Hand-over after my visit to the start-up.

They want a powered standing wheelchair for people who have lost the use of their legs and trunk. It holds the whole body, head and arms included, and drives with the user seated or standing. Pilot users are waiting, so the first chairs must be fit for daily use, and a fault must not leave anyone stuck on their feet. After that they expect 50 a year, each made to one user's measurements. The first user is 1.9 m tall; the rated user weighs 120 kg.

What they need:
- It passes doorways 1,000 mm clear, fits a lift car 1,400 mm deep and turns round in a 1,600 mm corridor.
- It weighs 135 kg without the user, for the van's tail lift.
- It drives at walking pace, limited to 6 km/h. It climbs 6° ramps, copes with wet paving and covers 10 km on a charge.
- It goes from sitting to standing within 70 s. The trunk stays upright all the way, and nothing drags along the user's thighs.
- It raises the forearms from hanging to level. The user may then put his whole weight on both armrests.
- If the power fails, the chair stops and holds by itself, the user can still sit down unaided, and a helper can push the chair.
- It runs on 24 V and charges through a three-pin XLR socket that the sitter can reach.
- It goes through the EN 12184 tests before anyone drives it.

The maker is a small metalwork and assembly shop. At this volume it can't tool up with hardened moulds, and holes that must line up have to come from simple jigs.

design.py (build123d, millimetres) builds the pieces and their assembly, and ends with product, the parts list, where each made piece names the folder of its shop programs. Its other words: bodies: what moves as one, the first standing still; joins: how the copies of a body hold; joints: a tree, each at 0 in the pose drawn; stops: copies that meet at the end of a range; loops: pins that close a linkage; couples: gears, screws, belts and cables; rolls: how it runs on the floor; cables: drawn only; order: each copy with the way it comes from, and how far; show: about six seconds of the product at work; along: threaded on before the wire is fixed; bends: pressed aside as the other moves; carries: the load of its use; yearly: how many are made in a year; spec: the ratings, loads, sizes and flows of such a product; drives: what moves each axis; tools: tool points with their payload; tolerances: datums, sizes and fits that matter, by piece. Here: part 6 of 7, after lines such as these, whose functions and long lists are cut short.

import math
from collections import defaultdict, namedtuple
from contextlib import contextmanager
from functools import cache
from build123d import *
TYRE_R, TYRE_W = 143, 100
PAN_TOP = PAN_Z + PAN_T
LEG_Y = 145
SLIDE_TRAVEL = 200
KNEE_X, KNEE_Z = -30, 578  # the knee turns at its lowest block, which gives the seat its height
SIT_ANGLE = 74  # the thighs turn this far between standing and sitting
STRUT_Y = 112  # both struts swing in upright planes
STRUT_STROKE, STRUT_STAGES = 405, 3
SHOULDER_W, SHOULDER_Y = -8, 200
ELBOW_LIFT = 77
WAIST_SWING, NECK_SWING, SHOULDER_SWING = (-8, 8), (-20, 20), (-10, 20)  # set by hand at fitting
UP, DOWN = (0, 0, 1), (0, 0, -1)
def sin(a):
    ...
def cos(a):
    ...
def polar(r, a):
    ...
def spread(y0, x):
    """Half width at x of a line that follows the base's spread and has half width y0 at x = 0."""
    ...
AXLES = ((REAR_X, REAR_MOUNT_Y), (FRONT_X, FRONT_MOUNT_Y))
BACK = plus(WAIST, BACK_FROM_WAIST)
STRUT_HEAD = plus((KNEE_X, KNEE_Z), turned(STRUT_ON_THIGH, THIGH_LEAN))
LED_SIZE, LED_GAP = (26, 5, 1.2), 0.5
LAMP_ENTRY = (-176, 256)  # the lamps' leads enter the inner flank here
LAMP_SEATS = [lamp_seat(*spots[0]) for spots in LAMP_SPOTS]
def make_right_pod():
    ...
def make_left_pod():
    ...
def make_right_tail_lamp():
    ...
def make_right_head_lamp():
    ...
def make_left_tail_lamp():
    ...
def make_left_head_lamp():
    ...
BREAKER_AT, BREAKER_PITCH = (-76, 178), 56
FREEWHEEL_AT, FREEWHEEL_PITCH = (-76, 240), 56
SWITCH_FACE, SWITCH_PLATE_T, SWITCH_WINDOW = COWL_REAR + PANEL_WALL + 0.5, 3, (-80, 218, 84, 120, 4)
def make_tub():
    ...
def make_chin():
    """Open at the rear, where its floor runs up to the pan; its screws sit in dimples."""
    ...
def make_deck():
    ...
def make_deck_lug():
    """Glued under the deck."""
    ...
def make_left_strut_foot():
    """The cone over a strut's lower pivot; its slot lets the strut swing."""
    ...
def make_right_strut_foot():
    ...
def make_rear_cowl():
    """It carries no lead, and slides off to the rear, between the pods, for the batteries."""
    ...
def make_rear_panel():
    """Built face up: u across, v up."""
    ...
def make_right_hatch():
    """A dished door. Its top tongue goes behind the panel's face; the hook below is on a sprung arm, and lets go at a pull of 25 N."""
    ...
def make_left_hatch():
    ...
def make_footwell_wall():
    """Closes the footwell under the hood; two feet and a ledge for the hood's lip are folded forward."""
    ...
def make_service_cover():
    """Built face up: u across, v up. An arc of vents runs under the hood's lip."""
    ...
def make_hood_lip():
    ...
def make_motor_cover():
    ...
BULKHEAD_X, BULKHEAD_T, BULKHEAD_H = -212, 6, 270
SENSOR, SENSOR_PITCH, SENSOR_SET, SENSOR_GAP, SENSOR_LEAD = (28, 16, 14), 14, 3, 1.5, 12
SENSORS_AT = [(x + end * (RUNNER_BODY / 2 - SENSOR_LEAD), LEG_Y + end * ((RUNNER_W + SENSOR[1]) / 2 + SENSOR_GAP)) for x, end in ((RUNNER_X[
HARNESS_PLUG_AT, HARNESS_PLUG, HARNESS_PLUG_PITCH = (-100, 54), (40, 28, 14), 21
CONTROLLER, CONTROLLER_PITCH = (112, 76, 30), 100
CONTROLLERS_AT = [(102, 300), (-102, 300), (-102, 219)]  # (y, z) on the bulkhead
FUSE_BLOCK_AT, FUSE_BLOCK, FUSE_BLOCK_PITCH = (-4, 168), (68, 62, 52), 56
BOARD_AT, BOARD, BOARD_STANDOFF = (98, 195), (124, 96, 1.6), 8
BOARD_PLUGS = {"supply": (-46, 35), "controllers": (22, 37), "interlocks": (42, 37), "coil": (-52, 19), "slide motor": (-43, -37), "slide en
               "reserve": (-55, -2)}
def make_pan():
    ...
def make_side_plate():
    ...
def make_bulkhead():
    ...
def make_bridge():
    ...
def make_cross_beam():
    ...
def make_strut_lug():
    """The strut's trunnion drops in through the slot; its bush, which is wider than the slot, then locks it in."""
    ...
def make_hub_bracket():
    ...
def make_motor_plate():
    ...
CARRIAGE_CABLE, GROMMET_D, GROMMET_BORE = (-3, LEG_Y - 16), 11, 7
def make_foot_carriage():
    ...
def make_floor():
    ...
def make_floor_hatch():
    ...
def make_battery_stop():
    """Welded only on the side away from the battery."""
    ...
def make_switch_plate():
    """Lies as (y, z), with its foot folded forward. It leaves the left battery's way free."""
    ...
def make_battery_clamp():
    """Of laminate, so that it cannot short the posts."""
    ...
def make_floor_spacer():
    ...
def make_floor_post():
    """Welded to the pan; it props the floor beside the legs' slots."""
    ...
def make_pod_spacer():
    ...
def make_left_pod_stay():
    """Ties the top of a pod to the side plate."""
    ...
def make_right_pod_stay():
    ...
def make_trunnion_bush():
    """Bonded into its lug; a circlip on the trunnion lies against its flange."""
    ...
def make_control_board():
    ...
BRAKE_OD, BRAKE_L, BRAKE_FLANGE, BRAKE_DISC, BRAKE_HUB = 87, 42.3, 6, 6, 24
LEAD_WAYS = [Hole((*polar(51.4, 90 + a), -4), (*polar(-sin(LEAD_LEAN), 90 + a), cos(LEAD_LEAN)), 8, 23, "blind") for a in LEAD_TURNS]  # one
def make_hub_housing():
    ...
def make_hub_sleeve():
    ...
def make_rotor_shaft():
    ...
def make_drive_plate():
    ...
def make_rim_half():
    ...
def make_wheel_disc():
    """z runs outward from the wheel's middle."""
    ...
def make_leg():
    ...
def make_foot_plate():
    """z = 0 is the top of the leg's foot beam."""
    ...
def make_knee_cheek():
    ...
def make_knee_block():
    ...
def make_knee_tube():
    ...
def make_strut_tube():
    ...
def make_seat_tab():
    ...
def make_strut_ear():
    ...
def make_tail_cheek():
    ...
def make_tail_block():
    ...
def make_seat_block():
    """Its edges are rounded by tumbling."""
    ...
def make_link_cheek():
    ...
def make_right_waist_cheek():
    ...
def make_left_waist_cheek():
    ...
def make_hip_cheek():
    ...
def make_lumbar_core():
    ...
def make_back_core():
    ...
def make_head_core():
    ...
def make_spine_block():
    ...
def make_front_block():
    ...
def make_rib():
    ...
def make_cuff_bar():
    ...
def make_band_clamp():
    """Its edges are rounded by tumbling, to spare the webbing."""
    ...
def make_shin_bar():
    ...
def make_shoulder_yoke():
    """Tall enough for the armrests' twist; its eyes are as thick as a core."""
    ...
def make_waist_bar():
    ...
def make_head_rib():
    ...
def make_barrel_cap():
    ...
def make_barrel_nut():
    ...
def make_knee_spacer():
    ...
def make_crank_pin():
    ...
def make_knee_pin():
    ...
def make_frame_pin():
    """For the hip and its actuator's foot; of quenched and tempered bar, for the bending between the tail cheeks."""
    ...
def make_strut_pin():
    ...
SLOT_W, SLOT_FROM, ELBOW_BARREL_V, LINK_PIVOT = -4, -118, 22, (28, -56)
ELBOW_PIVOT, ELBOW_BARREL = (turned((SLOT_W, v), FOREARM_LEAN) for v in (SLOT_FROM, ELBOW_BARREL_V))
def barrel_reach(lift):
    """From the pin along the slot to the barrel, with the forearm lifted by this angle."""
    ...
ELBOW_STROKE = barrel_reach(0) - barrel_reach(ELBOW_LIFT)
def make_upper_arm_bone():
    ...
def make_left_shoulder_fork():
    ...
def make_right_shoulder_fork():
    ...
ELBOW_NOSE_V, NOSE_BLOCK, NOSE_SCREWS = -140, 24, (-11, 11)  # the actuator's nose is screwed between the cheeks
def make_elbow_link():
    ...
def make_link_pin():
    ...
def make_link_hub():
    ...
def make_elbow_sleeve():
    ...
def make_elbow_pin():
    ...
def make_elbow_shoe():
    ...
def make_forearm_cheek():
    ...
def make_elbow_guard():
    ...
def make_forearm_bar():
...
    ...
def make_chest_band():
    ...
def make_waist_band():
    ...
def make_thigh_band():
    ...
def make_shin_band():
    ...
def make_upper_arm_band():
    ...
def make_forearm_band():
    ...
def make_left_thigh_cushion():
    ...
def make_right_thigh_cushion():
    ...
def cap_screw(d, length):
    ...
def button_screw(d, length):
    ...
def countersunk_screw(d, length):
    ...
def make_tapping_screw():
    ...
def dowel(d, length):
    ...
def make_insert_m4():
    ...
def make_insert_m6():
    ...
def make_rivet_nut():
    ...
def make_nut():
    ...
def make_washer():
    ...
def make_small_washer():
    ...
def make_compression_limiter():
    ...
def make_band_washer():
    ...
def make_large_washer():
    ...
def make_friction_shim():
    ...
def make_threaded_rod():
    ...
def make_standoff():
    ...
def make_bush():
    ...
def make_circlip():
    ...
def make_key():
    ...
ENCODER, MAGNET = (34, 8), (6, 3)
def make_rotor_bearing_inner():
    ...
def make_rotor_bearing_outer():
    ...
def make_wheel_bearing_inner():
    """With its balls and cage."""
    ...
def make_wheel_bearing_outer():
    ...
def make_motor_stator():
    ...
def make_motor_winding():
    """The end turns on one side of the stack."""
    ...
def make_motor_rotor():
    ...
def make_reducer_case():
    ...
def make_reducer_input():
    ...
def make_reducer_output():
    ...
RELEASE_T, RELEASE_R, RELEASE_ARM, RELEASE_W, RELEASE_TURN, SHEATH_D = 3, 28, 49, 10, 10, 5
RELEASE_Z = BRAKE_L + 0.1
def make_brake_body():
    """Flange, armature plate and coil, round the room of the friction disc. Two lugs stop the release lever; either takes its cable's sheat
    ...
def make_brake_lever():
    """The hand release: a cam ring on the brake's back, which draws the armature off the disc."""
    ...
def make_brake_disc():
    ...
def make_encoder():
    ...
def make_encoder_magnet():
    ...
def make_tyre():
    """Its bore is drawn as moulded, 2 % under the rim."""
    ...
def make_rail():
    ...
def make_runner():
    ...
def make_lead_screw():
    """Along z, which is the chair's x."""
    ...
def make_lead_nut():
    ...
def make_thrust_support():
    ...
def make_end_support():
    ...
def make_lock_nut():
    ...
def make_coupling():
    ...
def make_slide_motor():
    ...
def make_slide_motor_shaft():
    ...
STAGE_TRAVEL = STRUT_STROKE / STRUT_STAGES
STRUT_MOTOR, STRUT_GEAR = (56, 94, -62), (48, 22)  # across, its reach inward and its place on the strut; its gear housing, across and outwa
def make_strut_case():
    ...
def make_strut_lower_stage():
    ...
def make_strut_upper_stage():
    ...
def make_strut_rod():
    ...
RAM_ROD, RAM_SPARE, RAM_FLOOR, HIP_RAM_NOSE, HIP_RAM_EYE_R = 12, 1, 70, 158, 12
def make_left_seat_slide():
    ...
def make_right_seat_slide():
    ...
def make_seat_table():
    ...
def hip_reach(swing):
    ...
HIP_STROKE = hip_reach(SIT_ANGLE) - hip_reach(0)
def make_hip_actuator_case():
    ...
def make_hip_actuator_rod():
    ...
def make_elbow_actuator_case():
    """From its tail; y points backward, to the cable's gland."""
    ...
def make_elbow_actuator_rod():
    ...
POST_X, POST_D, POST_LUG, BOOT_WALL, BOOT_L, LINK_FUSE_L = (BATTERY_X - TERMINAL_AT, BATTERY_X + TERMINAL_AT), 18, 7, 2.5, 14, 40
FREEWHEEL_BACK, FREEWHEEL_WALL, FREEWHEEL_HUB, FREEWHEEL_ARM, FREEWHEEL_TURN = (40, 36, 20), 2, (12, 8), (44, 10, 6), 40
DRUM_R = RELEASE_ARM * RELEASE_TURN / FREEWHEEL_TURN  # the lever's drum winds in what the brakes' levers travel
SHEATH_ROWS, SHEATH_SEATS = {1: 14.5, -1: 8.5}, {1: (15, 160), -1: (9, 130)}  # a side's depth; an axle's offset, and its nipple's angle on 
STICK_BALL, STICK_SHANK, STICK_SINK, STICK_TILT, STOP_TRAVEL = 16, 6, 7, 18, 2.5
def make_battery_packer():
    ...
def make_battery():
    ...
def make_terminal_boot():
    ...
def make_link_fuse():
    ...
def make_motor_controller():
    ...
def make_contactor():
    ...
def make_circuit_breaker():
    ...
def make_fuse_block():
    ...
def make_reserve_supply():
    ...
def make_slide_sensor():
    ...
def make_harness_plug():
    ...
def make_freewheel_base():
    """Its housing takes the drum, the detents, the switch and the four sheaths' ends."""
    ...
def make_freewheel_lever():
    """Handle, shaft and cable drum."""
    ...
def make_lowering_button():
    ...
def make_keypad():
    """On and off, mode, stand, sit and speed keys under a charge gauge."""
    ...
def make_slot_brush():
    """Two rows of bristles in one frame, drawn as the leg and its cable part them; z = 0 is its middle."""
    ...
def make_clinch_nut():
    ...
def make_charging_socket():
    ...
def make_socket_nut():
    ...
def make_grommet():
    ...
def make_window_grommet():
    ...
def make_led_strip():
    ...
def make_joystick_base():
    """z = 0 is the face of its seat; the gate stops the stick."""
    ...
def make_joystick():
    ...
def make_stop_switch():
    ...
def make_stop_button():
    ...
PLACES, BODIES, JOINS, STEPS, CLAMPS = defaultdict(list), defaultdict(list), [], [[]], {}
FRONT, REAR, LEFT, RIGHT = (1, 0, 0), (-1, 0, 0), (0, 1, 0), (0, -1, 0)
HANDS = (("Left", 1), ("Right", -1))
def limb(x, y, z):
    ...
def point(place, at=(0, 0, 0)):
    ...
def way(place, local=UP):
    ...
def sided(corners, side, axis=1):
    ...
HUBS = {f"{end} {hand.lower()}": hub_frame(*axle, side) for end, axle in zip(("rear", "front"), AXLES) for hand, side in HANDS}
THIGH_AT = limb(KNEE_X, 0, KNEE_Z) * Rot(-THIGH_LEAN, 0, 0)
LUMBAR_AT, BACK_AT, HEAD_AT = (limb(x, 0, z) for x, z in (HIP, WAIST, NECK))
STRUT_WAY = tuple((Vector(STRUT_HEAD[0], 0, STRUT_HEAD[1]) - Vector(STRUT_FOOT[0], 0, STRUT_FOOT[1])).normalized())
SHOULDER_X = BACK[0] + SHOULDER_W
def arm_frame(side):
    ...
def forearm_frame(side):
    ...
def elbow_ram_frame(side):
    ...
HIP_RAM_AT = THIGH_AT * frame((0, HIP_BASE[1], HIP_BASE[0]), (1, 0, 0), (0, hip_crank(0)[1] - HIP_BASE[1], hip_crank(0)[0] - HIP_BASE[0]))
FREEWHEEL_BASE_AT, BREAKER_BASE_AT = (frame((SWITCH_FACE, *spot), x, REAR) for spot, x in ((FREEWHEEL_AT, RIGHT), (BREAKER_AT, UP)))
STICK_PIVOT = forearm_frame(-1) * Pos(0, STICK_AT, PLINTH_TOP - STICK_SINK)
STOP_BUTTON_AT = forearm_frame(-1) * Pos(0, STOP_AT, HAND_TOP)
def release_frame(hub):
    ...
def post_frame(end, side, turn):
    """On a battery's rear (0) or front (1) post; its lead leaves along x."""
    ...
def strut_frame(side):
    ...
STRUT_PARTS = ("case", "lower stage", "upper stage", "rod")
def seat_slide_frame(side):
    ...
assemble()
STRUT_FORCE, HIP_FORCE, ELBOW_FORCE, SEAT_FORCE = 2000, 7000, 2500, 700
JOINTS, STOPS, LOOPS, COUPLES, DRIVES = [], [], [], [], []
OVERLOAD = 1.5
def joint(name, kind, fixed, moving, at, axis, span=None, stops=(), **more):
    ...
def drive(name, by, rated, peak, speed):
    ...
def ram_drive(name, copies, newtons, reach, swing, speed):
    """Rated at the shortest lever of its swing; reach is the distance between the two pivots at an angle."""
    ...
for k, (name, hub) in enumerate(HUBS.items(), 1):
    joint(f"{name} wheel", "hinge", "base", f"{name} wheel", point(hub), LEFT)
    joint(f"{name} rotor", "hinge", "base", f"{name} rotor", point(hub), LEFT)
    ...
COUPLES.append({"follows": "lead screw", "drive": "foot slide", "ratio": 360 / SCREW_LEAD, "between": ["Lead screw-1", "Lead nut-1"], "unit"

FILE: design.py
for k, (hand, side) in enumerate(HANDS, 1):
    bodies, copies = [f"{hand.lower()} strut {part}" for part in STRUT_PARTS], [f"Strut {part}-{k}" for part in STRUT_PARTS]
    joint(f"{hand.lower()} strut foot", "hinge", "base", bodies[0], point(strut_frame(side)), LEFT)
    for stage in (1, 2, 3):
        name = f"{hand.lower()} strut" + (f" stage {stage}" if stage > 1 else "")
        joint(name, "slide", bodies[stage - 1], bodies[stage], point(strut_frame(side)), STRUT_WAY, [-STAGE_TRAVEL, 0], [copies[stage - 1: stage + 1][::-1]] * 2, after={"foot slide": SLIDE_TRAVEL})
        if stage > 1:
            COUPLES.append({"follows": name, "drive": f"{hand.lower()} strut", "ratio": 1, "between": copies[stage - 1: stage + 1][::-1], "unit": True})
    LOOPS.append({"between": [bodies[3], "thighs"], "at": [STRUT_HEAD[0], side * STRUT_Y, STRUT_HEAD[1]], "axis": LEFT})
    drive(f"{hand.lower()} strut", copies[:2], STRUT_FORCE * STRUT_STAGES, OVERLOAD * STRUT_FORCE * STRUT_STAGES, 5.3)  # at the first stage, which moves a third as far as the rod
joint("hip", "hinge", "thighs", "lumbar", point(LUMBAR_AT), LEFT, [0, SIT_ANGLE])
joint("hip case", "hinge", "thighs", "hip case", point(HIP_RAM_AT), LEFT)
joint("hip rod", "slide", "hip case", "hip rod", point(HIP_RAM_AT), way(HIP_RAM_AT), [-RAM_SPARE, HIP_STROKE + RAM_SPARE], [["Hip actuator rod-1", "Hip actuator case-1"]] * 2)
LOOPS.append({"between": ["hip rod", "lumbar"], "at": point(HIP_RAM_AT, (0, 0, hip_reach(0))), "axis": LEFT})
ram_drive("hip", ["Hip actuator case-1", "Hip actuator rod-1"], HIP_FORCE, hip_reach, SIT_ANGLE, 2.5)
for k, (hand, side) in enumerate(HANDS, 1):
    name, slide = f"{hand.lower()} seat", [f"{hand} seat slide-1", f"Seat table-{k}"]
    joint(name, "slide", "thighs", name, point(seat_slide_frame(side), (0, SEAT_TABLE_V, SEAT_SLIDE[1] / 2)), way(THIGH_AT, (0, -1, 0)), [0, SEAT_TRAVEL], [slide[::-1]] * 2)
    drive(name, slide, SEAT_FORCE, OVERLOAD * SEAT_FORCE, 5.5)
joint("waist", "hinge", "lumbar", "back", point(BACK_AT), RIGHT, WAIST_SWING, [["Back core-1", "Lumbar core-1"]] * 2, holds_by=CLAMPS["back"])
joint("neck", "hinge", "back", "head", point(HEAD_AT), RIGHT, NECK_SWING, [["Head core-1", "Back core-1"]] * 2, holds_by=CLAMPS["head"])
for k, (hand, side) in enumerate(HANDS, 1):
    name, stop, clamp = hand.lower(), [f"{hand} shoulder fork-1", "Shoulder yoke-1"], [CLAMPS[f"{hand.lower()} upper arm"][0], "Shoulder yoke-1"]
    joint(f"{name} shoulder", "hinge", "back", f"{name} upper arm", [SHOULDER_X, side * SHOULDER_Y, BACK[1]], (0, 0, -side), SHOULDER_SWING, [stop] * 2, holds_by=clamp)
    arm, ram = arm_frame(side), [f"Elbow actuator {part}-{k}" for part in ("case", "rod")]
    axis, (pivot, link_pivot, barrel_at) = way(arm, (-1, 0, 0)), (point(arm, (0, v, w)) for w, v in (ELBOW_PIVOT, LINK_PIVOT, ELBOW_BARREL))
    joint(f"{name} elbow", "hinge", f"{name} upper arm", f"{name} elbow rod", pivot, axis, [0, ELBOW_LIFT])
    joint(f"{name} elbow slide", "slide", f"{name} elbow rod", f"{name} forearm", pivot, way(elbow_ram_frame(side), DOWN), [-RAM_SPARE, ELBOW_STROKE + RAM_SPARE], [ram] * 2)
    joint(f"{name} elbow link", "hinge", f"{name} upper arm", f"{name} elbow link", link_pivot, axis)
    LOOPS.append({"between": [f"{name} elbow link", f"{name} forearm"], "at": barrel_at, "axis": axis})
    ram_drive(f"{name} elbow", ram, ELBOW_FORCE, barrel_reach, ELBOW_LIFT, 3)
joint("joystick", "ball", "right forearm", "joystick", point(STICK_PIVOT), way(STICK_PIVOT), [-STICK_TILT, STICK_TILT], holds_by=["Joystick base-1", "Joystick-1"])
joint("stop button", "slide", "right forearm", "stop button", point(STOP_BUTTON_AT), way(STOP_BUTTON_AT, DOWN), [0, STOP_TRAVEL], [["Stop button-1", "Stop switch-1"]] * 2, holds_by=["Stop switch-1", "Stop button-1"])

# Supply: two 12 V gel batteries give 24 V, joined by a link with a 150 A fuse; every post is covered.
# On 16 mm2, plus runs through the 120 A breaker and the 150 A contactor to the fuse block, and minus to its bar.
# Switched ways: 70 A on 10 mm2 to each of controllers 1 and 2, 30 A on 4 mm2 to controller 3, 15 A on 1.5 mm2 to the board's drive rail.
# Unswitched ways: 15 A on 1.5 mm2 from the charging socket, 5 A to the board's logic rail and to the reserve supply's charger.
# Controllers 1 and 2 each drive the two hub motors of a side (33 A, 60 A peak, three cores of 6 mm2), their brakes (0.9 A) and lamps.
# Each hub's encoder cable also carries its motor's thermistor. Controller 3 drives both struts (12 A peak, 3 x 1.5 mm2 and the sensor's cores) and keeps them in step.
# The board masters the CAN bus and drives the slide motor (3 A, fused at 4 A); a sensor at each end gives the slide its home.
# Struts, seats, hip and elbows know their own positions. The seats run in step with the knee, so that thighs and thigh bands move as one.
# The left leg's harness (2 x 0.75 mm2 and CAN in a braided sleeve, fused at 7.5 A) is looped through the left seat (1 A) and the hip (4 A) to the left elbow (2 A).
# From the harness plug as far as the charging socket it also carries the charger's two cores and its inhibit core.
# The right one (0.34 mm2, fused at 4 A and 2 A) feeds the right seat and elbow, and is looped on to the hand pod with logic rail, wake line, stop loop and lowering loop.
# Each of these actuators stops and backs off when its current rises a quarter above what the move has been drawing.
# The keypad switches the chair on and off, sets its speed, and chooses drive, stand, sit or arms.
# Speed is limited to 6 km/h only forward and fully seated; in reverse, and whenever the struts are off their lower end, to 2 km/h.
# The stop button opens the contactor's coil circuit: all drives lose power, the brakes close and the screws lock.
# The charger's inhibit pin and the freewheel lever's switch do the same, by pulling down the gate of the coil's driver.
# The freewheel lever opens all four brakes through Bowden cables.
# Lowering needs neither the batteries nor the breaker nor their fuses. The reserve supply's own 3 A outlet runs through the lowering button and the stop button's
# second contact straight to its relay, which puts the reserve on the switched ways. The same line feeds the logic rail through a diode, holds the contactor open
# and tells the processor, which runs the posture drives to sitting while the button is held.
# Plus cores are red; the thick cables have one core each. Ties hold them to the frame
CABLES = []
BEND, SHEATH_BEND = 3.5, 7  # radius of a cable and of a Bowden sheath at a corner, in diameters


def cable(d, *runs, finish="black rubber", bend=BEND):
    """Each run is (body, its frame, corners); the cable hangs free from one run to the next."""
    through = []
    for body, place, corners in runs:
        spots = [Vector(point(place, corner)) for corner in corners]
        ways = [(b - a).normalized() for a, b in zip(spots, spots[1:])]
        marks = [(spots[0], ways[0])]
        for spot, before, after in zip(spots[1:], ways, ways[1:]):
            half = math.radians(before.get_angle(after)) / 2
            back = bend * d * math.tan(half)
            apex = [(spot + (after - before).normalized() * back * math.tan(half / 2), (before + after).normalized())] if half > 0.4 else []
            marks += [(spot - before * back, before), *apex, (spot + after * back, after)]
        through += [[body, [round(c, 2) for c in spot], [round(c, 4) for c in heading]] for spot, heading in [*marks, (spots[-1], ways[-1])]]
    CABLES.append({"d": d, "finish": finish, "through": through})


def in_base(d, corners, side=1, **more):
    cable(d, ("base", Pos(), sided(corners, side)), **more)


RED, BLACK_CORE = {"finish": "#c0281e rubber"}, {}
PLUG_X, BOARD_X = BULKHEAD_X + BULKHEAD_T + 14, BULKHEAD_X + BULKHEAD_T + BOARD_STANDOFF + BOARD[2]
PLUGS = {name: (BOARD_AT[0] + u, BOARD_AT[1] + v) for name, (u, v) in BOARD_PLUGS.items()}
FUSES_TOP, FUSES_LEFT, FUSES_RIGHT = FUSE_BLOCK_AT[1] + FUSE_BLOCK[1] / 2, FUSE_BLOCK_AT[0] + FUSE_BLOCK[0] / 2, FUSE_BLOCK_AT[0] - FUSE_BLOCK[0] / 2
CONTROLLER_IN = CONTROLLERS_AT[0][0] - CONTROLLER[0] / 2 + 12  # y of a controller's inner side


def into_board(plug, x, aside=0):
    """The last straight of a cable, from x into its socket."""
    y, z = PLUGS[plug]
    return [(x, y + aside, z), (BOARD_X, y + aside, z)]


STUD_X, STUD_Y = SWITCH_FACE + 11, (BREAKER_AT[0] - 10, BREAKER_AT[0] + 10)
in_base(7, [point(post_frame(1, 1, -90), (LINK_FUSE_L, 0, 0)), point(post_frame(1, -1, 90), (BOOT_L, 0, 0))])
in_base(7, [point(post_frame(0, -1, -90), (BOOT_L, 0, 0)), (POST_X[0], -112, 323), (STUD_X, -112, 325), (STUD_X, -112, BREAKER_AT[1]), (STUD_X, STUD_Y[0], BREAKER_AT[1])], **RED)
in_base(7, [(STUD_X, STUD_Y[1], BREAKER_AT[1]), (STUD_X, -8, BREAKER_AT[1]), (STUD_X, -8, 328), (-159, 10, 329), (-159, 10, 265)], **RED)
in_base(7, [point(post_frame(0, 1, -45), (BOOT_L, 0, 0)), (-370, 14, 321), (-280, -4, 321), (-172, -25, 321), (-172, -27, FUSES_TOP)])
for y in (10, -10):
    in_base(7, [(-159, y, 259), (-159, y, FUSES_TOP)], **RED)
for x, colour in ((-197, RED), (-188, BLACK_CORE)):
    for side in (1, -1):
        in_base(6, [(x, 26, FUSES_TOP), (x, 26, 290), (x, CONTROLLER_IN, 290)], side, **colour)
    in_base(4.5, [(x, FUSES_RIGHT, 188), (x, -CONTROLLER_IN, 188)], **colour)
in_base(7, [(-186, FUSES_RIGHT, 144), (-186, -CONTROLLER_IN, 144)])  # reserve supply
in_base(4, [(-162, -66, 168), (-145, -66, 168), *into_board("reserve", -146)])  # its outlet and its relay's coil
INLET_X, INLET_Y, INLET_Z = HARNESS_PLUG_AT[0] - HARNESS_PLUG[0] / 2, HARNESS_PLUG_AT[1], PAN_TOP + HARNESS_PLUG[2] / 2
in_base(5, [(-161, 25, FUSE_BLOCK_AT[1] - FUSE_BLOCK[1] / 2), (-161, 30, INLET_Z), (INLET_X, INLET_Y - 8, INLET_Z)])  # from the charger
in_base(3, [(INLET_X, INLET_Y + 8, INLET_Z + 3), (-134, INLET_Y + 14, INLET_Z + 5), (-154, PLUGS["interlocks"][0] - 4, 110), *into_board("interlocks", -154, -4)])
in_base(6, [*into_board("left leg", -164)[::-1], (-164, PLUGS["left leg"][0], INLET_Z), (-140, INLET_Y, INLET_Z), (INLET_X, INLET_Y, INLET_Z)])
in_base(7, [(-166, FUSES_LEFT, 174), (-166, 57, 174), *into_board("supply", -166)])
in_base(3, [(-180, 0, 242), (-180, 0, 214), *into_board("coil", -178)])
in_base(4, [(-176, 112, 270), (-160, 112, 270), *into_board("controllers", -160)])  # CAN, looped from controller to controller
in_base(4, [(-196, -CONTROLLER_IN, 306), (-196, CONTROLLER_IN, 306)])
in_base(4, [(-176, -107, 274), (-160, -107, 274), (-160, -107, 244), (-176, -107, 244)])
in_base(5, [(-176, 12, 125), (-170, 40, 126), *into_board("slide motor", -170)])
for (x, y), aside in zip(SENSORS_AT, (-2, 2)):
    lane = min(y, 171)
    in_base(3, [(x - SENSOR[0] / 2, lane, 93), (-140, lane, 93), (-178, PLUGS["slide ends"][0] + aside, 93), *into_board("slide ends", -178, aside)])
RELEASE_X, RELEASE_TOP = SWITCH_FACE + SHEATH_ROWS[1], FREEWHEEL_AT[1] + FREEWHEEL_BACK[1] / 2 - FREEWHEEL_WALL
in_base(4, [(RELEASE_X, FREEWHEEL_AT[0] + FREEWHEEL_BACK[0] / 2, FREEWHEEL_AT[1]), (RELEASE_X, -26, FREEWHEEL_AT[1]), (RELEASE_X, -26, 322), (-464, -8, 344), (-200, 0, 342), (-166, 4, 350), (-166, 144, 350),
            *into_board("interlocks", -166, 4)])


def along_side(y0, x, z):
    return x, spread(y0, x), z

for hand, side in HANDS:
    name = hand.lower()
    for (x, face), end, ahead, exit_x, lane in zip(AXLES, ("rear", "front"), (-1, 1), (-186, -167), (236, 248)):
        def run(d, z, level, *last):
            start = [(PLUG_X + 4 * ahead, 146, z), (exit_x, 168, z), along_side(lane, exit_x, z)]
            fall = [along_side(lane, x + (50 if level > 200 else 90), level)] if ahead < 0 else [along_side(lane, x - 300, level), along_side(lane, x - 70, level)]
            in_base(d, [*start, *fall, *last], side)

        for k, hole in enumerate(sorted(LEAD_WAYS, key=lambda hole: ahead * hole.at[0])):
            mouth, into = Vector(x + hole.at[0], face + hole.at[2], TYRE_R + hole.at[1]), Vector(hole.way[0], hole.way[2], hole.way[1])
            bend, level = mouth - into * 15, 202 + 6 * k
            run(5, 291 + 7 * k, level, along_side(lane, bend.X, level), tuple(bend), tuple(mouth + into * hole.depth))
        for z, level, y, r, rise in ((282, 182, face - 24, BRAKE_OD / 2, 25), (274, 174, face - BRAKE_L - ENCODER[1] + 1.6, ENCODER[0] / 2, 10)):  # brake, encoder
            run(3, z, level, (x - ahead * 62 * cos(rise), y, TYRE_R + 62 * sin(rise)), (x - ahead * r * cos(rise), y, TYRE_R + r * sin(rise)))
        (offset, nipple), row = SHEATH_SEATS[ahead], SHEATH_ROWS[side]
        hub, riser, start = HUBS[f"{end} {name}"], SWITCH_FACE + row, FREEWHEEL_AT[0] + offset
        y, z, level = face - RELEASE_Z - RELEASE_T / 2, TYRE_R + RELEASE_ARM, 335 - 4 * ahead
        inboard, window = -43 + 4 * ahead, -304 - 10 * ahead  # the left pair crosses high enough for a battery's posts to pass below
        over = [(riser, start, 264), (riser, inboard, 330), (-390, inboard, 327), (window, inboard, 336), (window, 100, 336)] if side > 0 else [(riser, start, 327), (-385, start, 327), (window, start, 331 - 6 * ahead)]
        outside = [(x + 54, y, level), (x + 54, y, z - 4)] if ahead < 0 else [(window + 10, 184, level), along_side(222, -250, 193), along_side(222, -200, 193), along_side(243, -150, 193), along_side(242, x - 95, 193), (x - 48, y, z - 3.5)]
        sheath = [(riser, start, RELEASE_TOP), *over, *sided([*outside, (x - ahead * 14, y, z - 0.8)], side)]
        tip, (u, v) = math.copysign(RELEASE_W / 2, ahead * side), polar(DRUM_R, nipple)
        on_drum = ("freewheel lever", FREEWHEEL_BASE_AT, [(u, v, -row), (u - 0.2, v + 1, -row)])
        cable(SHEATH_D, on_drum, ("base", Pos(), sheath), (f"{end} {name} release", release_frame(hub), [(1.2 * tip, -RELEASE_ARM, RELEASE_T / 2), (tip, -RELEASE_ARM, RELEASE_T / 2)]), bend=SHEATH_BEND)
    for seat, shift, inside in zip(LAMP_SEATS, (-2.5, 2.5), ([(-240, 280, 330), (-470, 245, 325)], [(-140, 275, 325), (305, 345, 318), (385, 375, 300)])):
        spot, inward = Vector(seat.origin.X, seat.origin.Z, seat.origin.Y), -Vector(seat.z_dir.X, 0, seat.z_dir.Y)
        entry = [(PLUG_X + 2 * shift, 146, 266), (LAMP_ENTRY[0] + shift, 175, LAMP_ENTRY[1]), (LAMP_ENTRY[0] + shift, 262, LAMP_ENTRY[1])]
        in_base(3, [*entry, *inside, tuple(spot + inward * 25), tuple(spot - inward * LED_GAP)], side)
    feed = [(-176, -72, 200), (-146, -40, 208), (-146, 23, 214)] if side > 0 else [(-176, -72, 222), (-146, -40, 230), (-146, -23, 280)]
    cable(8, ("base", Pos(), [*feed, (-146, side * 23, 338), (-240, side * 23, 338), (-335, side * 23, 348)]),
          (f"{name} strut case", strut_frame(side), [(70, side * 40, STRUT_MOTOR[2] - 10), (66, side * 26, STRUT_MOTOR[2] - 10)]))

    (x, y), d = CARRIAGE_CABLE, 7 if side > 0 else 6
    start = [(INLET_X + HARNESS_PLUG[0], INLET_Y, INLET_Z)] if side > 0 else [*into_board("right leg", -164)[::-1], (-194, 60, 92), (-194, -40, 92), (-130, -50, 93)]
    under_floor = ("base", Pos(), [*start, *sided([(-40, 52, 93), (30, 42, 93), (52, 29.5, 93), (x + SLIDE_TRAVEL / 2, 29.5, 93), (x + SLIDE_TRAVEL / 2, 55, 93)], side)])
    leg = ("legs", Pos(), sided([(x, y - 25, 92), (x, y, 92), (x, y, 142), (KNEE_X + 5, y + 2.2, 176), (KNEE_X + 5, y + 2.2, 465), (KNEE_X + 5, LEG_Y - 26, 520), (KNEE_X + 5, LEG_Y - 26, KNEE_Z - 30)], side))
    slide_outside, (u, v, w) = SEAT_U + SEAT_SLIDE[0] / 2, SOCKET_AT
    last = (u - 9, v - 8, w + 18) if side > 0 else (slide_outside, 240, -2)
    cable(d, under_floor, leg, ("thighs", THIGH_AT, sided([(LEG_Y - 27, 30, 4), *THIGH_CABLE, last], side, 0)))
    from_slide = [(SEAT_U + SEAT_MOTOR_AT[0] - SEAT_MOTOR[0] / 2, 240, 2), (29.5, 247, 8), (29.5, 268, 13)]
    rise = [(31.5, 388, 20), (31.5, 450, 20), (32.5, 485, 28)]
    lumbar = ("lumbar", LUMBAR_AT, sided([(31, 25, -6), (23.4, 85, -12), (23.4, 250, -12), (23.6, 300, -45)], side, 0))
    back = ("back", limb(BACK[0], 0, BACK[1]), sided([(23.6, -140, -30), (21.5, -122, -17), *BACK_CABLE], side, 0))
    upper_arm = (f"{name} upper arm", arm_frame(side), sided([(-35, 50, -25), (-40, 40, -43), (-54, 19, -34)], side, 0))  # a bow of slack for the elbow's lift
    forearm = (f"{name} forearm", forearm_frame(side), sided([(-27, -48, 6), (-26, -66, -2), (-26, -98, -21), (-8, -121, GLAND_W + 1), (-6, ELBOW_NOSE_V, GLAND_W)], side, 0))
    to_elbow = [lumbar, back, upper_arm, forearm]
    if side > 0:
        cable(6, ("thighs", THIGH_AT, [(u - SOCKET_D / 2, v + 4, w + 18), (slide_outside, v + 4, w + 18)]))
        cable(6, ("thighs", THIGH_AT, from_slide), ("hip case", HIP_RAM_AT, [(25, -11, 48), (19, -10.5, 58)]))
        cable(6, ("hip case", HIP_RAM_AT, [(19, -11, 76), (26, -12.5, 88)]), ("thighs", THIGH_AT, rise), *to_elbow)
    else:
        cable(6, ("thighs", THIGH_AT, sided([*from_slide, *rise], side, 0)), *to_elbow)
IN_POD = ("right forearm", forearm_frame(-1))
cable(5, (*IN_POD, [(0, ELBOW_RAM_END, WRIST_W), (0, STICK_AT + STICK_BODY[0] / 2, WRIST_W)]))
cable(1.5, (*IN_POD, [(0, KEYPAD_AT - 9, PLINTH_TOP), (0, KEYPAD_AT - 9, 12), (0, STICK_AT + STICK_BODY[0] / 2, 12)]))
for u, v in ((-3.5, STOP_AT), (-1.2, STOP_AT), (1.2, STOP_AT), (3.5, LOWERING_AT + 3)):  # the stop loop, and the lowering loop through both buttons
    cable(1.5, (*IN_POD, [(u, STICK_AT - 6, PLINTH_TOP - STICK_BODY[1]), (u, STICK_AT - 12, -7.5), (u, v + 4, -7.5), (u, v, HAND_TOP - 14)]))
cable(1.5, (*IN_POD, [(3.5, LOWERING_AT - 3, HAND_TOP - 14), (3.5, LOWERING_AT - 7, -6), (3.5, STOP_AT + 4, -6), (3.5, STOP_AT, HAND_TOP - 14)]))

FITTED = {"waist": 0, "left shoulder": 0, "right shoulder": 0}
SEATED = {"foot slide": SLIDE_TRAVEL, "left strut": -STAGE_TRAVEL, "right strut": -STAGE_TRAVEL, "left seat": SEAT_TRAVEL, "right seat": SEAT_TRAVEL, "hip": SIT_ANGLE,
          "left elbow": ELBOW_LIFT, "right elbow": ELBOW_LIFT}

if __name__ == "__main__":
    assembly = Compound(children=[
        *[place * piece for piece in [make_pan()] for place in PLACES["Pan"]],  # Pan
        *[place * piece for piece in [make_side_plate()] for place in PLACES["Side plate"]],  # Side plate
        *[place * piece for piece in [make_bulkhead()] for place in PLACES["Bulkhead"]],  # Bulkhead
        *[place * piece for piece in [make_battery_stop()] for place in PLACES["Battery stop"]],  # Battery stop
        *[place * piece for piece in [make_switch_plate()] for place in PLACES["Switch plate"]],  # Switch plate
        *[place * piece for piece in [make_bridge()] for place in PLACES["Bridge"]],  # Bridge
        *[place * piece for piece in [make_strut_lug()] for place in PLACES["Strut lug"]],  # Strut lug
        *[place * piece for piece in [make_hub_bracket()] for place in PLACES["Hub bracket"]],  # Hub bracket
        *[place * piece for piece in [make_cross_beam()] for place in PLACES["Cross beam"]],  # Cross beam
        *[place * piece for piece in [make_motor_plate()] for place in PLACES["Motor plate"]],  # Motor plate
        *[place * piece for piece in [make_floor_post()] for place in PLACES["Floor post"]],  # Floor post
        *[place * piece for piece in [make_window_grommet()] for place in PLACES["Window grommet"]],  # Window grommet
        *[place * piece for piece in [make_hub_housing()] for place in PLACES["Hub housing"]],  # Hub housing
        *[place * piece for piece in [make_rotor_bearing_inner()] for place in PLACES["Rotor bearing inner"]],  # Rotor bearing inner
        *[place * piece for piece in [make_rotor_bearing_outer()] for place in PLACES["Rotor bearing outer"]],  # Rotor bearing outer
        *[place * piece for piece in [make_motor_stator()] for place in PLACES["Motor stator"]],  # Motor stator
        *[place * piece for piece in [make_motor_winding()] for place in PLACES["Motor winding"]],  # Motor winding
        *[place * piece for piece in [make_rotor_shaft()] for place in PLACES["Rotor shaft"]],  # Rotor shaft
        *[place * piece for piece in [make_motor_rotor()] for place in PLACES["Motor rotor"]],  # Motor rotor
        *[place * piece for piece in [make_key()] for place in PLACES["Key"]],  # Key
        *[place * piece for piece in [make_hub_sleeve()] for place in PLACES["Hub sleeve"]],  # Hub sleeve
        *[place * piece for piece in [make_wheel_bearing_inner()] for place in PLACES["Wheel bearing inner"]],  # Wheel bearing inner
        *[place * piece for piece in [make_wheel_bearing_outer()] for place in PLACES["Wheel bearing outer"]],  # Wheel bearing outer
        *[place * piece for piece in [make_reducer_case()] for place in PLACES["Reducer case"]],  # Reducer case
        *[place * piece for piece in [make_reducer_input()] for place in PLACES["Reducer input"]],  # Reducer input
        *[place * piece for piece in [make_reducer_output()] for place in PLACES["Reducer output"]],  # Reducer output
        *[place * piece for piece in [cap_screw(4, 16)] for place in PLACES["Cap screw M4x16"]],  # Cap screw M4x16
        *[place * piece for piece in [make_drive_plate()] for place in PLACES["Drive plate"]],  # Drive plate
        *[place * piece for piece in [button_screw(6, 16)] for place in PLACES["Button screw M6x16"]],  # Button screw M6x16
        *[place * piece for piece in [button_screw(4, 12)] for place in PLACES["Button screw M4x12"]],  # Button screw M4x12
        *[place * piece for piece in [make_brake_body()] for place in PLACES["Brake body"]],  # Brake body
        *[place * piece for piece in [make_brake_disc()] for place in PLACES["Brake disc"]],  # Brake disc
        *[place * piece for piece in [make_brake_lever()] for place in PLACES["Brake lever"]],  # Brake lever
        *[place * piece for piece in [cap_screw(4, 50)] for place in PLACES["Cap screw M4x50"]],  # Cap screw M4x50
        *[place * piece for piece in [make_encoder_magnet()] for place in PLACES["Encoder magnet"]],  # Encoder magnet
        *[place * piece for piece in [make_encoder()] for place in PLACES["Encoder"]],  # Encoder
        *[place * piece for piece in [cap_screw(6, 20)] for place in PLACES["Cap screw M6x20"]],  # Cap screw M6x20
        *[place * piece for piece in [make_tyre()] for place in PLACES["Tyre"]],  # Tyre
        *[place * piece for piece in [make_rim_half()] for place in PLACES["Rim half"]],  # Rim half
        *[place * piece for piece in [cap_screw(6, 16)] for place in PLACES["Cap screw M6x16"]],  # Cap screw M6x16
        *[place * piece for piece in [make_wheel_disc()] for place in PLACES["Wheel disc"]],  # Wheel disc
        *[place * piece for piece in [make_rail()] for place in PLACES["Rail"]],  # Rail
        *[place * piece for piece in [cap_screw(5, 16)] for place in PLACES["Cap screw M5x16"]],  # Cap screw M5x16
        *[place * piece for piece in [make_runner()] for place in PLACES["Runner"]],  # Runner
        *[place * piece for piece in [make_slide_sensor()] for place in PLACES["Slide sensor"]],  # Slide sensor
        *[place * piece for piece in [button_screw(3, 20)] for place in PLACES["Button screw M3x20"]],  # Button screw M3x20
        *[place * piece for piece in [make_harness_plug()] for place in PLACES["Harness plug"]],  # Harness plug
        *[place * piece for piece in [make_slide_motor_shaft()] for place in PLACES["Slide motor shaft"]],  # Slide motor shaft
        *[place * piece for piece in [make_slide_motor()] for place in PLACES["Slide motor"]],  # Slide motor
        *[place * piece for piece in [cap_screw(4, 12)] for place in PLACES["Cap screw M4x12"]],  # Cap screw M4x12
        *[place * piece for piece in [make_coupling()] for place in PLACES["Coupling"]],  # Coupling
        *[place * piece for piece in [make_lead_screw()] for place in PLACES["Lead screw"]],  # Lead screw
        *[place * piece for piece in [make_lead_nut()] for place in PLACES["Lead nut"]],  # Lead nut
        *[place * piece for piece in [make_thrust_support()] for place in PLACES["Thrust support"]],  # Thrust support
        *[place * piece for piece in [make_lock_nut()] for place in PLACES["Lock nut"]],  # Lock nut
        *[place * piece for piece in [make_end_support()] for place in PLACES["End support"]],  # End support
        *[place * piece for piece in [cap_screw(6, 35)] for place in PLACES["Cap screw M6x35"]],  # Cap screw M6x35
        *[place * piece for piece in [make_foot_carriage()] for place in PLACES["Foot carriage"]],  # Foot carriage
        *[place * piece for piece in [make_grommet()] for place in PLACES["Grommet"]],  # Grommet
        *[place * piece for piece in [make_leg()] for place in PLACES["Leg"]],  # Leg
        *[place * piece for piece in [make_bush()] for place in PLACES["Bush"]],  # Bush
        *[place * piece for piece in [countersunk_screw(6, 20)] for place in PLACES["Countersunk screw M6x20"]],  # Countersunk screw M6x20
        *[place * piece for piece in [button_screw(5, 10)] for place in PLACES["Button screw M5x10"]],  # Button screw M5x10
        *[place * piece for piece in [button_screw(5, 12)] for place in PLACES["Button screw M5x12"]],  # Button screw M5x12
        *[place * piece for piece in [make_reserve_supply()] for place in PLACES["Reserve supply"]],  # Reserve supply
        *[place * piece for piece in [make_small_washer()] for place in PLACES["Small washer"]],  # Small washer
        *[place * piece for piece in [cap_screw(4, 10)] for place in PLACES["Cap screw M4x10"]],  # Cap screw M4x10
        *[place * piece for piece in [make_fuse_block()] for place in PLACES["Fuse block"]],  # Fuse block
        *[place * piece for piece in [make_motor_controller()] for place in PLACES["Motor controller"]],  # Motor controller
        *[place * piece for piece in [make_contactor()] for place in PLACES["Contactor"]],  # Contactor
        *[place * piece for piece in [make_standoff()] for place in PLACES["Standoff"]],  # Standoff
        *[place * piece for piece in [make_control_board()] for place in PLACES["Control board"]],  # Control board
        *[place * piece for piece in [button_screw(3, 6)] for place in PLACES["Button screw M3x6"]],  # Button screw M3x6
        *[place * piece for piece in [make_battery_packer()] for place in PLACES["Battery packer"]],  # Battery packer
        *[place * piece for piece in [make_threaded_rod()] for place in PLACES["Threaded rod"]],  # Threaded rod
        *[place * piece for piece in [make_nut()] for place in PLACES["Nut"]],  # Nut
        *[place * piece for piece in [make_circuit_breaker()] for place in PLACES["Circuit breaker"]],  # Circuit breaker
        *[place * piece for piece in [make_freewheel_base()] for place in PLACES["Freewheel base"]],  # Freewheel base
        *[place * piece for piece in [make_freewheel_lever()] for place in PLACES["Freewheel lever"]],  # Freewheel lever
        *[place * piece for piece in [button_screw(4, 8)] for place in PLACES["Button screw M4x8"]],  # Button screw M4x8
        *[place * piece for piece in [make_strut_case()] for place in PLACES["Strut case"]],  # Strut case
        *[place * piece for piece in [make_strut_lower_stage()] for place in PLACES["Strut lower stage"]],  # Strut lower stage
        *[place * piece for piece in [make_strut_upper_stage()] for place in PLACES["Strut upper stage"]],  # Strut upper stage
        *[place * piece for piece in [make_strut_rod()] for place in PLACES["Strut rod"]],  # Strut rod
        *[place * piece for piece in [make_trunnion_bush()] for place in PLACES["Trunnion bush"]],  # Trunnion bush
        *[place * piece for piece in [make_circlip()] for place in PLACES["Circlip"]],  # Circlip
        *[place * piece for piece in [make_tub()] for place in PLACES["Tub"]],  # Tub
        *[place * piece for piece in [make_large_washer()] for place in PLACES["Large washer"]],  # Large washer
        *[place * piece for piece in [make_chin()] for place in PLACES["Chin"]],  # Chin
        *[place * piece for piece in [make_floor_spacer()] for place in PLACES["Floor spacer"]],  # Floor spacer
        *[place * piece for piece in [make_floor()] for place in PLACES["Floor"]],  # Floor
        *[place * piece for piece in [make_slot_brush()] for place in PLACES["Slot brush"]],  # Slot brush
        *[place * piece for piece in [button_screw(5, 50)] for place in PLACES["Button screw M5x50"]],  # Button screw M5x50
        *[place * piece for piece in [make_floor_hatch()] for place in PLACES["Floor hatch"]],  # Floor hatch
        *[place * piece for piece in [button_screw(4, 6)] for place in PLACES["Button screw M4x6"]],  # Button screw M4x6
        *[place * piece for piece in [make_footwell_wall()] for place in PLACES["Footwell wall"]],  # Footwell wall
        *[place * piece for piece in [make_clinch_nut()] for place in PLACES["Clinch nut"]],  # Clinch nut
        *[place * piece for piece in [make_motor_cover()] for place in PLACES["Motor cover"]],  # Motor cover
        *[place * piece for piece in [make_pod_spacer()] for place in PLACES["Pod spacer"]],  # Pod spacer
        *[place * piece for piece in [make_left_pod()] for place in PLACES["Left pod"]],  # Left pod
        *[place * piece for piece in [make_rivet_nut()] for place in PLACES["Rivet nut"]],  # Rivet nut
        *[place * piece for piece in [make_left_pod_stay()] for place in PLACES["Left pod stay"]],  # Left pod stay
        *[place * piece for piece in [make_insert_m6()] for place in PLACES["Insert M6"]],  # Insert M6
        *[place * piece for piece in [make_compression_limiter()] for place in PLACES["Compression limiter"]],  # Compression limiter
        *[place * piece for piece in [make_washer()] for place in PLACES["Washer"]],  # Washer
        *[place * piece for piece in [cap_screw(6, 25)] for place in PLACES["Cap screw M6x25"]],  # Cap screw M6x25
        *[place * piece for piece in [make_left_tail_lamp()] for place in PLACES["Left tail lamp"]],  # Left tail lamp
        *[place * piece for piece in [make_led_strip()] for place in PLACES["LED strip"]],  # LED strip
        *[place * piece for piece in [make_left_head_lamp()] for place in PLACES["Left head lamp"]],  # Left head lamp
        *[place * piece for piece in [cap_screw(6, 45)] for place in PLACES["Cap screw M6x45"]],  # Cap screw M6x45
        *[place * piece for piece in [make_right_pod()] for place in PLACES["Right pod"]],  # Right pod
        *[place * piece for piece in [make_right_pod_stay()] for place in PLACES["Right pod stay"]],  # Right pod stay
        *[place * piece for piece in [make_right_tail_lamp()] for place in PLACES["Right tail lamp"]],  # Right tail lamp
        *[place * piece for piece in [make_right_head_lamp()] for place in PLACES["Right head lamp"]],  # Right head lamp
        *[place * piece for piece in [make_deck()] for place in PLACES["Deck"]],  # Deck
        *[place * piece for piece in [make_hood_lip()] for place in PLACES["Hood lip"]],  # Hood lip
        *[place * piece for piece in [make_insert_m4()] for place in PLACES["Insert M4"]],  # Insert M4
        *[place * piece for piece in [make_deck_lug()] for place in PLACES["Deck lug"]],  # Deck lug
        *[place * piece for piece in [make_left_strut_foot()] for place in PLACES["Left strut foot"]],  # Left strut foot
        *[place * piece for piece in [make_right_strut_foot()] for place in PLACES["Right strut foot"]],  # Right strut foot
        *[place * piece for piece in [make_service_cover()] for place in PLACES["Service cover"]],  # Service cover
        *[place * piece for piece in [make_battery()] for place in PLACES["Battery"]],  # Battery
        *[place * piece for piece in [make_link_fuse()] for place in PLACES["Link fuse"]],  # Link fuse
        *[place * piece for piece in [make_terminal_boot()] for place in PLACES["Terminal boot"]],  # Terminal boot
        *[place * piece for piece in [make_battery_clamp()] for place in PLACES["Battery clamp"]],  # Battery clamp
        *[place * piece for piece in [make_rear_cowl()] for place in PLACES["Rear cowl"]],  # Rear cowl
        *[place * piece for piece in [make_rear_panel()] for place in PLACES["Rear panel"]],  # Rear panel
        *[place * piece for piece in [make_tapping_screw()] for place in PLACES["Tapping screw"]],  # Tapping screw
        *[place * piece for piece in [make_left_hatch()] for place in PLACES["Left hatch"]],  # Left hatch
        *[place * piece for piece in [make_right_hatch()] for place in PLACES["Right hatch"]],  # Right hatch
        *[place * piece for piece in [make_foot_plate()] for place in PLACES["Foot plate"]],  # Foot plate
        *[place * piece for piece in [button_screw(5, 16)] for place in PLACES["Button screw M5x16"]],  # Button screw M5x16
        *[place * piece for piece in [make_calf_shell()] for place in PLACES["Calf shell"]],  # Calf shell
        *[place * piece for piece in [make_shin_bar()] for place in PLACES["Shin bar"]],  # Shin bar
        *[place * piece for piece in [countersunk_screw(6, 16)] for place in PLACES["Countersunk screw M6x16"]],  # Countersunk screw M6x16
        *[place * piece for piece in [countersunk_screw(4, 12)] for place in PLACES["Countersunk screw M4x12"]],  # Countersunk screw M4x12
        *[place * piece for piece in [make_cuff_bar()] for place in PLACES["Cuff bar"]],  # Cuff bar
        *[place * piece for piece in [countersunk_screw(5, 16)] for place in PLACES["Countersunk screw M5x16"]],  # Countersunk screw M5x16
        *[place * piece for piece in [make_front_block()] for place in PLACES["Front block"]],  # Front block
        *[place * piece for piece in [make_shin_band()] for place in PLACES["Shin band"]],  # Shin band
        *[place * piece for piece in [make_band_clamp()] for place in PLACES["Band clamp"]],  # Band clamp
        *[place * piece for piece in [countersunk_screw(5, 12)] for place in PLACES["Countersunk screw M5x12"]],  # Countersunk screw M5x12
        *[place * piece for piece in [make_shin_closure()] for place in PLACES["Shin closure"]],  # Shin closure
        *[place * piece for piece in [make_calf_pad()] for place in PLACES["Calf pad"]],  # Calf pad
        *[place * piece for piece in [make_knee_tube()] for place in PLACES["Knee tube"]],  # Knee tube
        *[place * piece for piece in [make_tail_cheek()] for place in PLACES["Tail cheek"]],  # Tail cheek
        *[place * piece for piece in [make_strut_tube()] for place in PLACES["Strut tube"]],  # Strut tube
        *[place * piece for piece in [make_tail_block()] for place in PLACES["Tail block"]],  # Tail block
        *[place * piece for piece in [make_knee_cheek()] for place in PLACES["Knee cheek"]],  # Knee cheek
        *[place * piece for piece in [make_knee_spacer()] for place in PLACES["Knee spacer"]],  # Knee spacer
        *[place * piece for piece in [make_knee_block()] for place in PLACES["Knee block"]],  # Knee block
        *[place * piece for piece in [make_strut_ear()] for place in PLACES["Strut ear"]],  # Strut ear
        *[place * piece for piece in [make_seat_tab()] for place in PLACES["Seat tab"]],  # Seat tab
        *[place * piece for piece in [make_seat_rail()] for place in PLACES["Seat rail"]],  # Seat rail
        *[place * piece for piece in [make_barrel_cap()] for place in PLACES["Barrel cap"]],  # Barrel cap
        *[place * piece for piece in [make_barrel_nut()] for place in PLACES["Barrel nut"]],  # Barrel nut
        *[place * piece for piece in [cap_screw(8, 50)] for place in PLACES["Cap screw M8x50"]],  # Cap screw M8x50
        *[place * piece for piece in [make_lumbar_core()] for place in PLACES["Lumbar core"]],  # Lumbar core
        *[place * piece for piece in [make_hip_cheek()] for place in PLACES["Hip cheek"]],  # Hip cheek
        *[place * piece for piece in [make_crank_pin()] for place in PLACES["Crank pin"]],  # Crank pin
        *[place * piece for piece in [make_hip_actuator_case()] for place in PLACES["Hip actuator case"]],  # Hip actuator case
        *[place * piece for piece in [make_hip_actuator_rod()] for place in PLACES["Hip actuator rod"]],  # Hip actuator rod
        *[place * piece for piece in [dowel(6, 40)] for place in PLACES["Dowel 6x40"]],  # Dowel 6x40
        *[place * piece for piece in [cap_screw(8, 55)] for place in PLACES["Cap screw M8x55"]],  # Cap screw M8x55
        *[place * piece for piece in [make_spine_block()] for place in PLACES["Spine block"]],  # Spine block
        *[place * piece for piece in [countersunk_screw(5, 40)] for place in PLACES["Countersunk screw M5x40"]],  # Countersunk screw M5x40
        *[place * piece for piece in [make_rib()] for place in PLACES["Rib"]],  # Rib
        *[place * piece for piece in [make_waist_bar()] for place in PLACES["Waist bar"]],  # Waist bar
        *[place * piece for piece in [countersunk_screw(6, 25)] for place in PLACES["Countersunk screw M6x25"]],  # Countersunk screw M6x25
        *[place * piece for piece in [make_left_lumbar_shell()] for place in PLACES["Left lumbar shell"]],  # Left lumbar shell
        *[place * piece for piece in [make_right_lumbar_shell()] for place in PLACES["Right lumbar shell"]],  # Right lumbar shell
        *[place * piece for piece in [countersunk_screw(4, 20)] for place in PLACES["Countersunk screw M4x20"]],  # Countersunk screw M4x20
        *[place * piece for piece in [make_waist_band()] for place in PLACES["Waist band"]],  # Waist band
        *[place * piece for piece in [make_waist_closure()] for place in PLACES["Waist closure"]],  # Waist closure
        *[place * piece for piece in [make_left_lumbar_pad()] for place in PLACES["Left lumbar pad"]],  # Left lumbar pad
        *[place * piece for piece in [make_right_lumbar_pad()] for place in PLACES["Right lumbar pad"]],  # Right lumbar pad
        *[place * piece for piece in [make_left_waist_cheek()] for place in PLACES["Left waist cheek"]],  # Left waist cheek
        *[place * piece for piece in [make_right_waist_cheek()] for place in PLACES["Right waist cheek"]],  # Right waist cheek
        *[place * piece for piece in [dowel(8, 40)] for place in PLACES["Dowel 8x40"]],  # Dowel 8x40
        *[place * piece for piece in [make_friction_shim()] for place in PLACES["Friction shim"]],  # Friction shim
        *[place * piece for piece in [make_back_core()] for place in PLACES["Back core"]],  # Back core
        *[place * piece for piece in [countersunk_screw(8, 40)] for place in PLACES["Countersunk screw M8x40"]],  # Countersunk screw M8x40
        *[place * piece for piece in [make_shoulder_yoke()] for place in PLACES["Shoulder yoke"]],  # Shoulder yoke
        *[place * piece for piece in [countersunk_screw(8, 25)] for place in PLACES["Countersunk screw M8x25"]],  # Countersunk screw M8x25
        *[place * piece for piece in [make_left_back_shell()] for place in PLACES["Left back shell"]],  # Left back shell
        *[place * piece for piece in [make_right_back_shell()] for place in PLACES["Right back shell"]],  # Right back shell
        *[place * piece for piece in [make_chest_band()] for place in PLACES["Chest band"]],  # Chest band
        *[place * piece for piece in [countersunk_screw(5, 20)] for place in PLACES["Countersunk screw M5x20"]],  # Countersunk screw M5x20
        *[place * piece for piece in [make_chest_closure()] for place in PLACES["Chest closure"]],  # Chest closure
        *[place * piece for piece in [make_left_back_pad()] for place in PLACES["Left back pad"]],  # Left back pad
        *[place * piece for piece in [make_left_back_cushion()] for place in PLACES["Left back cushion"]],  # Left back cushion
        *[place * piece for piece in [make_right_back_pad()] for place in PLACES["Right back pad"]],  # Right back pad
        *[place * piece for piece in [make_right_back_cushion()] for place in PLACES["Right back cushion"]],  # Right back cushion
        *[place * piece for piece in [make_link_cheek()] for place in PLACES["Link cheek"]],  # Link cheek
        *[place * piece for piece in [make_head_core()] for place in PLACES["Head core"]],  # Head core
        *[place * piece for piece in [make_head_rib()] for place in PLACES["Head rib"]],  # Head rib
        *[place * piece for piece in [make_left_head_shell()] for place in PLACES["Left head shell"]],  # Left head shell
        *[place * piece for piece in [countersunk_screw(4, 16)] for place in PLACES["Countersunk screw M4x16"]],  # Countersunk screw M4x16
        *[place * piece for piece in [make_left_head_pad()] for place in PLACES["Left head pad"]],  # Left head pad
        *[place * piece for piece in [make_right_head_shell()] for place in PLACES["Right head shell"]],  # Right head shell
        *[place * piece for piece in [make_right_head_pad()] for place in PLACES["Right head pad"]],  # Right head pad
        *[place * piece for piece in [make_upper_arm_bone()] for place in PLACES["Upper arm bone"]],  # Upper arm bone

        *[place * piece for piece in [make_link_pin()] for place in PLACES["Link pin"]],  # Link pin
        *[place * piece for piece in [make_elbow_link()] for place in PLACES["Elbow link"]],  # Elbow link
        *[place * piece for piece in [make_link_hub()] for place in PLACES["Link hub"]],  # Link hub
        *[place * piece for piece in [make_elbow_sleeve()] for place in PLACES["Elbow sleeve"]],  # Elbow sleeve
        *[place * piece for piece in [make_elbow_actuator_case()] for place in PLACES["Elbow actuator case"]],  # Elbow actuator case
        *[place * piece for piece in [make_elbow_actuator_rod()] for place in PLACES["Elbow actuator rod"]],  # Elbow actuator rod
        *[place * piece for piece in [make_forearm_bar()] for place in PLACES["Forearm bar"]],  # Forearm bar
        *[place * piece for piece in [make_forearm_cheek()] for place in PLACES["Forearm cheek"]],  # Forearm cheek
        *[place * piece for piece in [make_elbow_pin()] for place in PLACES["Elbow pin"]],  # Elbow pin
        *[place * piece for piece in [make_elbow_shoe()] for place in PLACES["Elbow shoe"]],  # Elbow shoe
        *[place * piece for piece in [make_elbow_guard()] for place in PLACES["Elbow guard"]],  # Elbow guard
        *[place * piece for piece in [cap_screw(8, 60)] for place in PLACES["Cap screw M8x60"]],  # Cap screw M8x60
        *[place * piece for piece in [make_left_upper_arm_shell()] for place in PLACES["Left upper arm shell"]],  # Left upper arm shell
        *[place * piece for piece in [make_left_shoulder_fork()] for place in PLACES["Left shoulder fork"]],  # Left shoulder fork
        *[place * piece for piece in [countersunk_screw(6, 35)] for place in PLACES["Countersunk screw M6x35"]],  # Countersunk screw M6x35
        *[place * piece for piece in [make_upper_arm_band()] for place in PLACES["Upper arm band"]],  # Upper arm band
        *[place * piece for piece in [make_band_washer()] for place in PLACES["Band washer"]],  # Band washer
        *[place * piece for piece in [button_screw(4, 16)] for place in PLACES["Button screw M4x16"]],  # Button screw M4x16
        *[place * piece for piece in [make_upper_arm_closure()] for place in PLACES["Upper arm closure"]],  # Upper arm closure
        *[place * piece for piece in [make_upper_arm_pad()] for place in PLACES["Upper arm pad"]],  # Upper arm pad
        *[place * piece for piece in [make_left_forearm_shell()] for place in PLACES["Left forearm shell"]],  # Left forearm shell
        *[place * piece for piece in [button_screw(4, 10)] for place in PLACES["Button screw M4x10"]],  # Button screw M4x10
        *[place * piece for piece in [make_forearm_band()] for place in PLACES["Forearm band"]],  # Forearm band
        *[place * piece for piece in [make_forearm_closure()] for place in PLACES["Forearm closure"]],  # Forearm closure
        *[place * piece for piece in [make_forearm_pad()] for place in PLACES["Forearm pad"]],  # Forearm pad
        *[place * piece for piece in [make_wrist_block()] for place in PLACES["Wrist block"]],  # Wrist block
        *[place * piece for piece in [make_right_upper_arm_shell()] for place in PLACES["Right upper arm shell"]],  # Right upper arm shell
        *[place * piece for piece in [make_right_shoulder_fork()] for place in PLACES["Right shoulder fork"]],  # Right shoulder fork
        *[place * piece for piece in [make_right_forearm_shell()] for place in PLACES["Right forearm shell"]],  # Right forearm shell
        *[place * piece for piece in [make_wrist_tube()] for place in PLACES["Wrist tube"]],  # Wrist tube
        *[place * piece for piece in [make_hand_pod()] for place in PLACES["Hand pod"]],  # Hand pod
        *[place * piece for piece in [make_joystick_base()] for place in PLACES["Joystick base"]],  # Joystick base
        *[place * piece for piece in [make_joystick()] for place in PLACES["Joystick"]],  # Joystick
        *[place * piece for piece in [make_stop_switch()] for place in PLACES["Stop switch"]],  # Stop switch
        *[place * piece for piece in [make_stop_button()] for place in PLACES["Stop button"]],  # Stop button
        *[place * piece for piece in [make_lowering_button()] for place in PLACES["Lowering button"]],  # Lowering button
        *[place * piece for piece in [make_keypad()] for place in PLACES["Keypad"]],  # Keypad
        *[place * piece for piece in [make_frame_pin()] for place in PLACES["Frame pin"]],  # Frame pin
        *[place * piece for piece in [make_seat_block()] for place in PLACES["Seat block"]],  # Seat block
        *[place * piece for piece in [countersunk_screw(3, 10)] for place in PLACES["Countersunk screw M3x10"]],  # Countersunk screw M3x10
        *[place * piece for piece in [make_left_seat_slide()] for place in PLACES["Left seat slide"]],  # Left seat slide
        *[place * piece for piece in [make_seat_table()] for place in PLACES["Seat table"]],  # Seat table
        *[place * piece for piece in [make_left_thigh_shell()] for place in PLACES["Left thigh shell"]],  # Left thigh shell
        *[place * piece for piece in [make_left_thigh_cap()] for place in PLACES["Left thigh cap"]],  # Left thigh cap
        *[place * piece for piece in [make_charging_socket()] for place in PLACES["Charging socket"]],  # Charging socket
        *[place * piece for piece in [make_socket_nut()] for place in PLACES["Socket nut"]],  # Socket nut
        *[place * piece for piece in [button_screw(6, 30)] for place in PLACES["Button screw M6x30"]],  # Button screw M6x30
        *[place * piece for piece in [make_seat_slider()] for place in PLACES["Seat slider"]],  # Seat slider
        *[place * piece for piece in [make_left_seat_pan()] for place in PLACES["Left seat pan"]],  # Left seat pan
        *[place * piece for piece in [make_thigh_band()] for place in PLACES["Thigh band"]],  # Thigh band
        *[place * piece for piece in [make_thigh_clamp()] for place in PLACES["Thigh clamp"]],  # Thigh clamp
        *[place * piece for piece in [countersunk_screw(4, 10)] for place in PLACES["Countersunk screw M4x10"]],  # Countersunk screw M4x10
        *[place * piece for piece in [make_thigh_closure()] for place in PLACES["Thigh closure"]],  # Thigh closure
        *[place * piece for piece in [make_left_thigh_pad()] for place in PLACES["Left thigh pad"]],  # Left thigh pad
        *[place * piece for piece in [make_left_thigh_cushion()] for place in PLACES["Left thigh cushion"]],  # Left thigh cushion
        *[place * piece for piece in [make_right_seat_slide()] for place in PLACES["Right seat slide"]],  # Right seat slide
        *[place * piece for piece in [make_right_thigh_shell()] for place in PLACES["Right thigh shell"]],  # Right thigh shell
        *[place * piece for piece in [make_right_thigh_cap()] for place in PLACES["Right thigh cap"]],  # Right thigh cap
        *[place * piece for piece in [make_right_seat_pan()] for place in PLACES["Right seat pan"]],  # Right seat pan
        *[place * piece for piece in [make_right_thigh_pad()] for place in PLACES["Right thigh pad"]],  # Right thigh pad
        *[place * piece for piece in [make_right_thigh_cushion()] for place in PLACES["Right thigh cushion"]],  # Right thigh cushion
        *[place * piece for piece in [make_knee_pin()] for place in PLACES["Knee pin"]],  # Knee pin
        *[place * piece for piece in [make_strut_pin()] for place in PLACES["Strut pin"]],  # Strut pin
    ])
